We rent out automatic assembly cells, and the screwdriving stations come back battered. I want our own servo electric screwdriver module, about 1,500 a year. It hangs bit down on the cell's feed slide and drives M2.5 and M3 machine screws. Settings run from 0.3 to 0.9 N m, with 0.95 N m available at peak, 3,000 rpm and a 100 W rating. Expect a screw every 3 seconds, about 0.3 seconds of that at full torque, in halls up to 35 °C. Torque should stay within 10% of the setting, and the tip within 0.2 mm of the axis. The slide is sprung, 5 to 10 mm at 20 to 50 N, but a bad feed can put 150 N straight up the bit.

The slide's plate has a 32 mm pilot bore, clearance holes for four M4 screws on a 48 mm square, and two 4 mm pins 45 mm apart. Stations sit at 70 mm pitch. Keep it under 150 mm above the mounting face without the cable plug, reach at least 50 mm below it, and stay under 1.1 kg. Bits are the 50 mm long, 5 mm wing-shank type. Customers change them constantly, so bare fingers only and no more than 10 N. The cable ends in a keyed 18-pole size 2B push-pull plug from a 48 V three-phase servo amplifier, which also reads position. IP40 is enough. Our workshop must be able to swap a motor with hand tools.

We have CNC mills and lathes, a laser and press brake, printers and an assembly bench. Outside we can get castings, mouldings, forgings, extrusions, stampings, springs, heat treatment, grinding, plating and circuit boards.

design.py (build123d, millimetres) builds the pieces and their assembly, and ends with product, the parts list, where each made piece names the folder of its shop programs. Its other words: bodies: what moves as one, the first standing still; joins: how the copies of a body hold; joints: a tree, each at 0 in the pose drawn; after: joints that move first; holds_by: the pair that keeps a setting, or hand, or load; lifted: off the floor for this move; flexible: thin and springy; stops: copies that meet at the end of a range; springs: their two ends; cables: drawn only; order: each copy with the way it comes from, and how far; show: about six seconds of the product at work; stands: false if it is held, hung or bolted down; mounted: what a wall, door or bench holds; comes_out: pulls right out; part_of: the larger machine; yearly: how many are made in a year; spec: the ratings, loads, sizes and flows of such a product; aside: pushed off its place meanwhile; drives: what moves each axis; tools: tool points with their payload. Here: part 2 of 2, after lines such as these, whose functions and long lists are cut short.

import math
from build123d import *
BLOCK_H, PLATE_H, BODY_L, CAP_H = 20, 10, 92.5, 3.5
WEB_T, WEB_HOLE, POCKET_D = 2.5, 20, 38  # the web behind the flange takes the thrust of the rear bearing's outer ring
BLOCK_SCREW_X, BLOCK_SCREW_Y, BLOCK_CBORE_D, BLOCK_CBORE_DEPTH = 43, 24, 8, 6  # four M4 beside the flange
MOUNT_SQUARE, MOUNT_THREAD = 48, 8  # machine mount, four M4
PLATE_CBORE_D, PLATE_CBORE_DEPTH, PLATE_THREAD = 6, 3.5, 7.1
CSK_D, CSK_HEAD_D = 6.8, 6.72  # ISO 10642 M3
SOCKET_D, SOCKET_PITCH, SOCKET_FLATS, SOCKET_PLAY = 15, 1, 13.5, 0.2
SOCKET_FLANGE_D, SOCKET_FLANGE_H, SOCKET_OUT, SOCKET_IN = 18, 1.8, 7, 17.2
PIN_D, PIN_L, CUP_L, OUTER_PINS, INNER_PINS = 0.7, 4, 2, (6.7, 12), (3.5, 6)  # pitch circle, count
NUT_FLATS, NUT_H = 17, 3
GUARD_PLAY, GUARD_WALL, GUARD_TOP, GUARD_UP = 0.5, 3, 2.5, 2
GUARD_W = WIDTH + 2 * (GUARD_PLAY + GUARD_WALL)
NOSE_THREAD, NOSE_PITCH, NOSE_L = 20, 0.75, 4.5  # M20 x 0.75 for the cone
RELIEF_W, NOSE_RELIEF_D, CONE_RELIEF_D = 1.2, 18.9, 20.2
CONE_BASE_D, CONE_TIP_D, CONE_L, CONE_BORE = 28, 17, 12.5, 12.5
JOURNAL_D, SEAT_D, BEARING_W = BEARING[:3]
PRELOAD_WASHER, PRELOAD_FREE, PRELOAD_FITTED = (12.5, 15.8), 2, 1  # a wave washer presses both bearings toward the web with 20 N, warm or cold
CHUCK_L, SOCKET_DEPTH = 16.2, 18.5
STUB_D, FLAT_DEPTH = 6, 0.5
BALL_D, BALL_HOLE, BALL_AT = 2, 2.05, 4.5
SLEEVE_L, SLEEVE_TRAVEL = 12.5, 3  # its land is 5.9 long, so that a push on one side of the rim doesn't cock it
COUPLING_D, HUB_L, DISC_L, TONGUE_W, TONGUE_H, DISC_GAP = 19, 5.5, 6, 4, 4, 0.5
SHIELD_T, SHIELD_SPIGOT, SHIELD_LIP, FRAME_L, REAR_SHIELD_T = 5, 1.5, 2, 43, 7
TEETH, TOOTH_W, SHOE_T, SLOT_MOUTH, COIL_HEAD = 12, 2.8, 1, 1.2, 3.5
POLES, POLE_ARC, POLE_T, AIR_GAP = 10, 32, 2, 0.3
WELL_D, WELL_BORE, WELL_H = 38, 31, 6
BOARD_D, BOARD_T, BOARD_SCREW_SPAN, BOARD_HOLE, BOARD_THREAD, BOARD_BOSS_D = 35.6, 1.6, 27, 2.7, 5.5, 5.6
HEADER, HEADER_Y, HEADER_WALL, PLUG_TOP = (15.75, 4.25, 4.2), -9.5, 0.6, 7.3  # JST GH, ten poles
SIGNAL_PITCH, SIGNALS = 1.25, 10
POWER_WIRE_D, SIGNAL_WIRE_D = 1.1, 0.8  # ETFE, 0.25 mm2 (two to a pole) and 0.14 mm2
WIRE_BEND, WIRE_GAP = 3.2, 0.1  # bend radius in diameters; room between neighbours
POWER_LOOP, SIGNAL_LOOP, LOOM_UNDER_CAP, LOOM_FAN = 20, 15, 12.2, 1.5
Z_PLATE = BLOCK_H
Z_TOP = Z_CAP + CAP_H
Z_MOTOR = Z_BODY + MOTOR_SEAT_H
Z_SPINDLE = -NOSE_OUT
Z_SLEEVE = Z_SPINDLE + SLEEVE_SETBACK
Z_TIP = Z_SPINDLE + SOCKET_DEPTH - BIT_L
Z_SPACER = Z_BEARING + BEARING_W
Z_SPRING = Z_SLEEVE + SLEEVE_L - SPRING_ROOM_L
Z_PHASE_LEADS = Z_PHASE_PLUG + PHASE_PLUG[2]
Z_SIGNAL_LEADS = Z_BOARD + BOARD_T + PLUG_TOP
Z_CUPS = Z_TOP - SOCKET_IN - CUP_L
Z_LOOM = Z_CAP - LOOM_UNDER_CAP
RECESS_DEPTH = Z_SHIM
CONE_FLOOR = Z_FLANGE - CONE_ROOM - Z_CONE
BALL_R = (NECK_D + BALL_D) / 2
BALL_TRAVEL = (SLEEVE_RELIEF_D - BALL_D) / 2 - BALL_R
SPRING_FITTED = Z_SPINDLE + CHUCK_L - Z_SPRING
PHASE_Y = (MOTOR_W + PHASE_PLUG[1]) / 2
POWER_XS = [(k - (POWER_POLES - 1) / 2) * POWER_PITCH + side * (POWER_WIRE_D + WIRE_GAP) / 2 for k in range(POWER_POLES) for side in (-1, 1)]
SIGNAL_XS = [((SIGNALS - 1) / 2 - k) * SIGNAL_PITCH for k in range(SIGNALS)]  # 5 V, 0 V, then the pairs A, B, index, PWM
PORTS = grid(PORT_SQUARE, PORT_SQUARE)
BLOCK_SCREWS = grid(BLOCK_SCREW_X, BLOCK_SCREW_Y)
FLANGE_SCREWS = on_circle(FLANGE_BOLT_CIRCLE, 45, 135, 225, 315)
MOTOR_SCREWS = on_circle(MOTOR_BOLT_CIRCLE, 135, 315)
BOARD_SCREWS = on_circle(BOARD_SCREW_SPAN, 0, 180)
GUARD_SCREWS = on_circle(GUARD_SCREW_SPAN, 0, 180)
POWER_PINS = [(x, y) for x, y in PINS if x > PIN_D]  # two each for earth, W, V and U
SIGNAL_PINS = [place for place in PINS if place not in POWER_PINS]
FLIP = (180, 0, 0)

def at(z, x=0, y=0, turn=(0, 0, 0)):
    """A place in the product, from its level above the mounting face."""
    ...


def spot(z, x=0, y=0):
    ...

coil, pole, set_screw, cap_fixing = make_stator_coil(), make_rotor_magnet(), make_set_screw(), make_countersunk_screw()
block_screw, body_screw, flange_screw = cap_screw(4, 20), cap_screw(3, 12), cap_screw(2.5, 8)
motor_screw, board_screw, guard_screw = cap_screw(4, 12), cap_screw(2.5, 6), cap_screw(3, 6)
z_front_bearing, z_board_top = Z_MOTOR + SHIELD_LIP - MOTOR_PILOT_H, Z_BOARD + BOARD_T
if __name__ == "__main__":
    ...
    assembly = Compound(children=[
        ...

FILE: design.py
        *[at(BLOCK_CBORE_DEPTH, x, y, FLIP) * block_screw for x, y in BLOCK_SCREWS],  # Block screw
        *[at(Z_PLATE + PLATE_CBORE_DEPTH, x, y, FLIP) * body_screw for x, y in PORTS],  # Body screw
        *[at(Z_TOP - (CSK_D - CSK_HEAD_D) / 2, x, y) * cap_fixing for x, y in PORTS],  # Cap screw
        *[at(RECESS_DEPTH + WEB_T, x, y) * flange_screw for x, y in FLANGE_SCREWS],  # Flange screw
        *[at(Z_MOTOR + SHIELD_T, x, y) * motor_screw for x, y in MOTOR_SCREWS],  # Motor screw
        *[at(z_board_top, x, y) * board_screw for x, y in BOARD_SCREWS],  # Board screw
        *[at(Z_TOP + GUARD_TOP, x, y) * guard_screw for x, y in GUARD_SCREWS],  # Guard screw
    ])


def copies(name, count):
    return [f"{name}-{k + 1}" for k in range(count)]


def thread(male, d, pitch, start, end):
    return {"male": male, "d": d, "pitch": pitch, "from": start, "to": end}


def lead(d, colour, corners):
    """A lead in straight runs between (x, y, level) corners, with a bend at each."""
    points = [Vector(*spot(z, x, y)) for x, y, z in corners]
    ways = [(b - a).normalized() for a, b in zip(points, points[1:])]
    through = [(points[0], ways[0])]
    for corner, before, after in zip(points[1:], ways, ways[1:]):
        reach = WIRE_BEND * d * math.tan(math.radians(before.get_angle(after) / 2))
        through += [(corner - before * reach, before), (corner + after * reach, after)]
    through.append((points[-1], ways[-1]))
    return {"d": d, "finish": f"{colour} plastic", "through": [["frame", list(point), list(way)] for point, way in through]}


def loom(d, colours, cups, side, loop, plug_xs, plug_y, plug_z):
    """From the socket's cups out to x = side, up, on edge round the loop's corners, and down into a plug. The inner cups' leads pass under the others."""
    pitch, leads = d + WIRE_GAP, []
    for k, (colour, (x, y), plug_x) in enumerate(zip(colours, cups, plug_xs)):
        low = Z_CUPS - WIRE_BEND * d - WIRE_GAP - pitch * (math.hypot(x, y) < INNER_PINS[0] / 2 + PIN_D)
        lane, level = ((len(cups) - 1) / 2 - k) * math.copysign(LOOM_FAN * pitch, loop[0][1]), Z_LOOM + k * pitch
        leads.append(lead(d, colour, [(x, y, Z_CUPS), (x, y, low), (side, lane, low), (side, lane, level), *((u, v, level) for u, v in loop),
                                      (plug_x, plug_y, level), (plug_x, plug_y, plug_z)]))
    return leads


REAR, FRONT, FAR = [0, 0, 1], [0, 0, -1], [0, 1, 0]
MOTOR = "PM servo motor, 40 mm flange, 100 W, 48 V, 3.3 A, 0.32 N m rated, 0.95 N m peak, 3000 rpm"
COUPLING = "Oldham coupling 19 x 18, both bores 6, 1.5 N m"
SOCKET = "push-pull panel socket, back-panel mounting, size 2B, M15x1, keyed, 18 pins 0.7 mm, 5.5 A each"
SIGNAL_PAIR = "JST GH connector, 10 poles, 1 A, keyed and latching"
MOTOR_FIXED = ["Motor front shield-1", "Motor frame-1", "Motor rear shield-1", "Stator core-1", *copies("Stator coil", TEETH), "Winding board-1",
               "Motor front outer ring-1", "Motor rear outer ring-1", "Motor wave washer-1", *copies("Motor tie screw", 2), "Phase header-1"]
MOTOR_TURNING = ["Rotor-1", *copies("Rotor magnet", POLES), "Motor front inner ring-1", "Motor rear inner ring-1"]
SOCKET_PARTS = ["Socket shell-1", "Socket insert-1", *copies("Power contact", len(POWER_PINS)), *copies("Signal contact", SIGNALS)]
HUB_THREAD = [thread(False, 4, 0.7, [COUPLING_D / 2, 0, HUB_L / 2], [STUB_D / 2 - FLAT_DEPTH, 0, HUB_L / 2])]

product = {
    "name": "Servo screwdriver module",
    "yearly": 1500,
    "pieces": {
        "Body": {"folder": "body", "material": "aluminium 6063-T6", "finish": "#914576 anodised"},
        "Rear cap": {"folder": "rear_cap", "material": "aluminium 6061-T6", "finish": "#161c26 anodised"},
        "Guard": {"folder": "guard", "material": "PA6", "finish": "black plastic"},
        "Front plate": {"folder": "front_plate", "material": "aluminium 6061-T6", "finish": "#161c26 anodised"},
        "Mounting block": {"folder": "mounting_block", "material": "aluminium 6061-T6", "finish": "aluminium"},
        "Round flange": {"folder": "round_flange", "material": "aluminium 6061-T6", "finish": "aluminium",
                         "threads": [thread(True, NOSE_THREAD, NOSE_PITCH, [0, 0, 0], [0, 0, NOSE_L - RELIEF_W])]},
        "Nose cone": {"folder": "nose_cone", "material": "acetal (POM)", "finish": "black plastic",
                      "threads": [thread(False, NOSE_THREAD, NOSE_PITCH, [0, 0, CONE_L], [0, 0, CONE_FLOOR + RELIEF_W])]},
        "Spindle": {"folder": "spindle", "material": "alloy steel 42CrMo4", "finish": "blackened steel"},
        "Release sleeve": {"folder": "release_sleeve", "material": "steel C45", "finish": "chrome"},
        "Sleeve spring": {"folder": "sleeve_spring", "material": "spring steel", "finish": "steel"},
        "Inner spacer": {"folder": "inner_spacer", "material": "stainless steel 303", "finish": "stainless steel"},
        "Magnet holder": {"folder": "magnet_holder", "material": "brass C360", "finish": "brass"},
        "Encoder board": {"folder": "encoder_board", "material": "FR4", "finish": "green plastic"},
        "Bit": {"bought": "cross-recess bit PH1, 5 x 50, wing shank, S2 steel 60 HRC", "material": "tool steel O1", "finish": "chrome", "grams": 7},  # O1 stands for S2
        "Locking ball": {"bought": "BALL 2"},
        "Wire ring": {"bought": "DIN 7993 A8 round wire snap ring", "material": "spring steel", "finish": "blackened steel", "grams": 0.1, "flexible": True},
        "Bearing inner ring": {"bought": "BEARING 688"},
        "Bearing outer ring": {"bought": "BEARING 688"},  # 688ZZ; its balls and shields are drawn as part of this ring
        "Rear bearing inner ring": {"bought": "BEARING 608"},
        "Rear bearing outer ring": {"bought": "BEARING 608"},  # 608ZZ, drawn likewise
        "Preload washer": {"bought": f"wave spring washer for a {SEAT_D} mm bearing seat, {PRELOAD_FREE} high free, 20 N at {PRELOAD_FITTED}",
                           "material": "spring steel", "finish": "blackened steel", "grams": 0.15},
        "Shim": {"bought": "shim washer 8 x 10.5 x 0.3", "material": "spring steel", "finish": "steel", "grams": 0.1},
        "E-clip": {"bought": "DIN6799 6"},
        "Spindle hub": {"bought": COUPLING, "material": "aluminium 6061-T6", "finish": "aluminium", "grams": 4, "threads": HUB_THREAD},
        "Motor hub": {"bought": COUPLING, "material": "aluminium 6061-T6", "finish": "aluminium", "grams": 4, "threads": HUB_THREAD},
        "Coupling disc": {"bought": COUPLING, "material": "acetal (POM)", "finish": "white plastic", "grams": 1.5},  # a snug fit on the tongues, on which it also slides
        "Set screw": {"bought": "ISO4026 M4x5"},  # they come with the coupling
        "Motor front shield": {"bought": MOTOR, "material": "aluminium A380", "finish": "aluminium", "grams": 23},
        "Motor frame": {"bought": MOTOR, "material": "aluminium 6063-T6", "finish": "dark grey paint", "grams": 53},
        "Motor rear shield": {"bought": MOTOR, "material": "aluminium A380", "finish": "aluminium", "grams": 34,
                              "threads": [thread(False, 2.5, 0.45, [x, y, REAR_SHIELD_T + WELL_H], [x, y, REAR_SHIELD_T + WELL_H - BOARD_THREAD]) for x, y in BOARD_SCREWS]},
        "Stator core": {"bought": MOTOR, "material": "electrical steel M270-35A", "finish": "steel", "grams": 104},
        "Stator coil": {"bought": MOTOR, "material": "copper", "finish": "copper", "grams": 4.5},
        "Winding board": {"bought": MOTOR, "material": "FR4", "finish": "green plastic", "grams": 2},
        "Rotor": {"bought": MOTOR, "material": "steel C45", "finish": "steel", "grams": 58},
        "Rotor magnet": {"bought": MOTOR, "material": "NdFeB", "finish": "nickel", "grams": 2.2},
        "Motor front inner ring": {"bought": MOTOR, "material": "bearing steel 100Cr6", "finish": "steel", "grams": 2},
        "Motor front outer ring": {"bought": MOTOR, "material": "bearing steel 100Cr6", "finish": "steel", "grams": 5},
        "Motor rear inner ring": {"bought": MOTOR, "material": "bearing steel 100Cr6", "finish": "steel", "grams": 1},
        "Motor rear outer ring": {"bought": MOTOR, "material": "bearing steel 100Cr6", "finish": "steel", "grams": 3},
        "Motor wave washer": {"bought": MOTOR, "material": "spring steel", "finish": "blackened steel", "grams": 0.1},
        "Motor tie screw": {"bought": MOTOR, "material": "bolt steel 23MnB4", "finish": "blackened steel", "grams": 2.3},
        "Phase header": {"bought": MOTOR, "material": "PA6", "finish": "white plastic", "grams": 4},
        "Encoder magnet": {"bought": "MAGNET 6x2.5"},  # grade N35SH, magnetised across its diameter
        "Signal header": {"bought": SIGNAL_PAIR, "material": "PA6", "finish": "white plastic", "grams": 0.4},
        "Signal plug": {"bought": SIGNAL_PAIR, "material": "PA6", "finish": "white plastic", "grams": 0.4},  # without its latch and contacts
        "Phase plug": {"bought": "Mini-Fit plug, single row, 4 poles, 13 A, keyed and latching", "material": "PA6", "finish": "white plastic", "grams": 2},
        "Socket shell": {"bought": SOCKET, "material": "brass C360", "finish": "chrome", "grams": 14,
                         "threads": [thread(True, SOCKET_D, SOCKET_PITCH, [0, 0, CAP_H + SOCKET_OUT], [0, 0, 0])]},
        "Socket insert": {"bought": SOCKET, "material": "PBT-GF30 V0", "finish": "black plastic", "grams": 2},
        "Power contact": {"bought": SOCKET, "material": "brass C360", "finish": "gold", "grams": 0.06},
        "Signal contact": {"bought": SOCKET, "material": "brass C360", "finish": "gold", "grams": 0.06},
        "Socket nut": {"bought": "panel nut M15x1", "material": "brass C360", "finish": "nickel", "grams": 2,
                       "threads": [thread(False, SOCKET_D, SOCKET_PITCH, [0, 0, 0], [0, 0, NUT_H])]},
        "Dowel": {"bought": "ISO2338 3x8"},
        "Block screw": {"bought": "ISO4762 M4x20", "finish": "stainless steel"},
        "Body screw": {"bought": "ISO4762 M3x12"},
        "Cap screw": {"bought": "ISO10642 M3x10"},
        "Flange screw": {"bought": "ISO4762 M2.5x8"},
        "Motor screw": {"bought": "ISO4762 M4x12"},
        "Board screw": {"bought": "ISO4762 M2.5x6", "finish": "stainless steel"},
        "Guard screw": {"bought": "ISO4762 M3x6"},
    },
    "bodies": {
        "frame": ["Mounting block-1"],
        "spindle": ["Spindle-1", *MOTOR_TURNING, "Magnet holder-1", "Encoder magnet-1", "Motor hub-1", "Coupling disc-1", "Spindle hub-1", *copies("Set screw", 2),
                    "Bearing inner ring-1", "Rear bearing inner ring-1", "Inner spacer-1", "Shim-1", "E-clip-1", "Wire ring-1", "Sleeve spring-1"],
        "sleeve": ["Release sleeve-1"],
        "ball": ["Locking ball-1"],
        "bit": ["Bit-1"],
    },
    # The socket's nut and every screw go in with removable thread locker, and the acetal cone with a dot of silicone
    "joins": [
        ["Bearing inner ring-1", "Spindle-1", "press"],
        ["Rear bearing inner ring-1", "Spindle-1", "press"],
        ["Wire ring-1", "Spindle-1", "snap"],
        ["Magnet holder-1", "Rotor-1", "glue"],  # retaining compound for 150 C, here and on the magnet
        ["Encoder magnet-1", "Magnet holder-1", "glue"],
        ["Signal header-1", "Encoder board-1", "solder"],
        ["Phase plug-1", "Phase header-1", "press"],  # sprung contacts and a latch, which come apart by hand
        ["Dowel-1", "Front plate-1", "press"],
        ["Socket insert-1", "Socket shell-1", "press"],  # the socket comes whole: a key, a ring and barbs hold its insert and contacts
        *[[pin, "Socket insert-1", "press"] for pin in SOCKET_PARTS[2:]],
    ],
    "joints": [
        {"name": "spindle", "type": "hinge", "on": "frame", "moves": "spindle", "at": spot(Z_SPACER), "axis": FRONT},
        {"name": "sleeve", "type": "slide", "on": "spindle", "moves": "sleeve", "at": spot(Z_SLEEVE), "axis": REAR, "range": [0, SLEEVE_TRAVEL]},
        {"name": "ball", "type": "slide", "on": "spindle", "moves": "ball", "at": spot(Z_SPINDLE + BALL_AT, BALL_R), "axis": [1, 0, 0],
         "range": [0, BALL_TRAVEL], "after": {"sleeve": SLEEVE_TRAVEL}},  # the bit's neck cams it out and the sleeve's ramp back in
        # The host lifts the module off the work for a change of bit
        {"name": "bit", "type": "slide", "on": "spindle", "moves": "bit", "at": spot(Z_SPINDLE), "axis": FRONT, "range": [0, SOCKET_DEPTH + 2],
         "comes_out": True, "lifted": True, "after": {"sleeve": SLEEVE_TRAVEL, "ball": BALL_TRAVEL}, "holds_by": ["Locking ball-1", "Bit-1"]},
    ],
    "stops": [
        {"joint": "sleeve", "at": 0, "between": ["Release sleeve-1", "Wire ring-1"]},
        {"joint": "sleeve", "at": SLEEVE_TRAVEL, "between": ["Release sleeve-1", "Spindle-1"]},
        {"joint": "ball", "at": 0, "between": ["Locking ball-1", "Spindle-1"]},  # on the bit's neck; with the bit out, on the lip 0.1 further in
        {"joint": "ball", "at": BALL_TRAVEL, "between": ["Locking ball-1", "Release sleeve-1"]},
        {"joint": "bit", "at": 0, "between": ["Bit-1", "Spindle-1"]},
    ],
    "springs": [{"copy": "Sleeve spring-1", "from": ["sleeve", spot(Z_SPRING)], "to": ["spindle", spot(Z_SPRING + SPRING_FITTED)]}],
    "drives": [{"joint": "spindle", "by": ["Stator core-1", "Rotor-1"], "rated": 0.32, "peak": 0.95, "speed": 18000, "brake": False}],
    "tools": [{"on": "Bit-1", "at": spot(Z_TIP), "payload_kg": 0.005}],  # one screw
    # Supply, all through the rear socket from the servo amplifier in the host's cabinet:
    #   48 V three-phase, 3.3 A rated, 10 A peak and 10.6 A with hot magnets: amplifier - two power contacts and two leads a phase (11 A) - phase plug - stator.
    #   5 V, 0.15 A: amplifier - signal contacts 1 and 2 - signal plug - encoder board (AS5047D sensor, AM26C31 line driver).
    #   Encoder A, B, index and absolute angle (PWM), RS-422 pairs: encoder board - signal plug - signal contacts 3 to 10 - amplifier's counter.
    #   Earth: two power contacts - phase plug's fourth pole - motor's frame - its bare seat on the front plate; screws on bare seats bond the rest of the housing.
    #   The cable's screen ends on the socket's shell, which sits on a bare spot of the cap.
    #   The amplifier measures torque by phase current, holds the fuse, limits each phase to 11 A, and limits the motor's heat by current and time.
    #   There is no brake or fan; the host's emergency stop cuts the amplifier's 48 V. The signal pairs are twisted
    "cables": [
        *loom(POWER_WIRE_D, ("red", "red", "white", "white", "black", "black", "green", "green"), POWER_PINS[::-1],
              POWER_LOOP, [(POWER_LOOP, -POWER_LOOP), (-POWER_LOOP, -POWER_LOOP), (-POWER_LOOP, PHASE_Y)], POWER_XS, PHASE_Y, Z_PHASE_LEADS),
        *loom(SIGNAL_WIRE_D, ("red", "black", "blue", "white", "green", "white", "yellow", "white", "orange", "white"), SIGNAL_PINS,
              -SIGNAL_LOOP, [(-SIGNAL_LOOP, SIGNAL_LOOP), (SIGNAL_LOOP, SIGNAL_LOOP), (SIGNAL_LOOP, HEADER_Y)], SIGNAL_XS, HEADER_Y, Z_SIGNAL_LEADS),
    ],
    "order": [
        {"group": "spindle unit", "steps": [
            {"put": ["Spindle-1"]},
            {"put": ["Bearing inner ring-1", "Bearing outer ring-1"], "from": REAR, "travel": 35},
            {"put": ["Inner spacer-1"], "from": REAR, "travel": 25},
            {"put": ["Rear bearing inner ring-1", "Rear bearing outer ring-1"], "from": REAR, "travel": 20},
            {"put": ["Shim-1"], "from": REAR, "travel": 15},
            {"put": ["E-clip-1"], "from": [-1, 0, 0], "travel": 15},
            {"put": ["Sleeve spring-1"], "from": FRONT, "travel": 20},
            {"put": ["Locking ball-1"], "from": [1, 0, 0], "travel": 10},  # set in grease, as is the sleeve's land
            {"put": ["Release sleeve-1"], "from": FRONT, "travel": 18},
            {"put": ["Wire ring-1"], "from": FRONT, "travel": 8, "aside": {"Release sleeve-1": [0, 0, SLEEVE_TRAVEL]}},
        ]},
        {"group": "nose", "steps": [
            {"put": ["Round flange-1"]},
            {"put": ["Nose cone-1"], "from": FRONT, "travel": 10},
            {"put": ["Preload washer-1"], "from": REAR, "travel": 25},
            {"put": ["@spindle unit"], "from": REAR, "travel": 42},
            {"put": ["Spindle hub-1"], "from": REAR, "travel": 12},
            {"put": ["Set screw-1"], "from": [1, 0, 0], "travel": 15},
        ]},
        {"group": "board", "steps": [
            {"put": ["Encoder board-1"]},
            {"put": ["Signal header-1"], "from": REAR, "travel": 10},
        ]},
        {"group": "motor", "steps": [
            {"put": MOTOR_FIXED + MOTOR_TURNING},
            {"put": ["Magnet holder-1"], "from": REAR, "travel": 15},
            {"put": ["Encoder magnet-1"], "from": REAR, "travel": 15},
            {"put": ["@board"], "from": REAR, "travel": 15},
            {"put": copies("Board screw", 2), "from": REAR, "travel": 15},  # then the encoder is zeroed on its motor, through the open test pads
            {"put": ["Motor hub-1"], "from": FRONT, "travel": 12},  # up to the shaft's step
            {"put": ["Set screw-2"], "from": FAR, "travel": 25},
        ]},
        {"group": "drive", "steps": [
            {"put": ["Front plate-1"]},
            {"put": ["Dowel-1"], "from": FRONT, "travel": 12},
            {"put": ["@motor"], "from": REAR, "travel": 25},
            {"put": copies("Motor screw", 2), "from": REAR, "travel": 80},
            {"put": ["Body-1"], "from": REAR, "travel": 85},
            {"put": copies("Body screw", 4), "from": FRONT, "travel": 22},
        ]},
        # The socket comes to the line wired and tested, with its cups sleeved and potted and both plugs crimped on
        {"group": "cap", "steps": [
            {"put": ["Rear cap-1"]},
            {"put": SOCKET_PARTS, "from": FRONT, "travel": 15},
            {"put": ["Socket nut-1"], "from": REAR, "travel": 10},
        ]},
        {"put": ["Mounting block-1"]},
        {"put": ["@nose"], "from": FRONT, "travel": 30},
        {"put": copies("Flange screw", 4), "from": REAR, "travel": 25},
        {"put": ["Coupling disc-1"], "from": REAR, "travel": 12},  # it stands clear above the block, and stays where it is centred
        {"put": ["@drive"], "from": REAR, "travel": 15},  # pilot and dowel enter first; the spindle is turned by its nose until the tongue drops in and the joint closes
        {"put": copies("Block screw", 4), "from": FRONT, "travel": 55},
        {"put": ["Phase plug-1"], "from": REAR, "travel": 30},  # both plugs hang on the cap's pigtail and go in at the body's open mouth
        {"put": ["Signal plug-1"], "from": REAR, "travel": 30},
        {"put": ["@cap"], "from": REAR, "travel": 25},
        {"put": copies("Cap screw", 4), "from": REAR, "travel": 20},
        {"put": ["Guard-1"], "from": REAR, "travel": 135},
        {"put": copies("Guard screw", 2), "from": REAR, "travel": 15},
        {"put": ["Bit-1"], "from": FRONT, "travel": 22, "aside": {"Release sleeve-1": [0, 0, SLEEVE_TRAVEL], "Locking ball-1": [BALL_TRAVEL, 0, 0]}},
    ],
    "show": [
        {"move": {"spindle": -90}, "seconds": 0.6},
        {"move": {"spindle": 1380}, "seconds": 1.8, "steady": True},
        {"move": {"spindle": 1455}, "seconds": 0.8},
        {"move": {"spindle": 1440}, "seconds": 0.3},
        {"move": {"sleeve": SLEEVE_TRAVEL}, "seconds": 0.4},
        {"move": {"ball": BALL_TRAVEL}, "seconds": 0.1},
        {"move": {"bit": SOCKET_DEPTH + 2}, "seconds": 0.8},
        {"move": {"bit": 0}, "seconds": 0.8},
        {"move": {"ball": 0}, "seconds": 0.1},
        {"move": {"sleeve": 0}, "seconds": 0.3},
    ],
    "stands": False,
    "mounted": ["Mounting block-1"],
    "part_of": "automatic screw-driving machine",
    "spec": {
        "size": [GUARD_W, GUARD_W, Z_TOP + SOCKET_OUT - Z_TIP],
        "grams": 1010,
        "volts": 48, "watts": 100, "ip": 40,
        "mates": [["Mounting block-1", f"holes {MOUNT_SQUARE}"]],
        "loads": [{"on": "Bit-1", "newtons": 150, "way": REAR, "at": spot(Z_TIP)}, {"joint": "spindle", "newton_metres": 0.95}],
    },
}
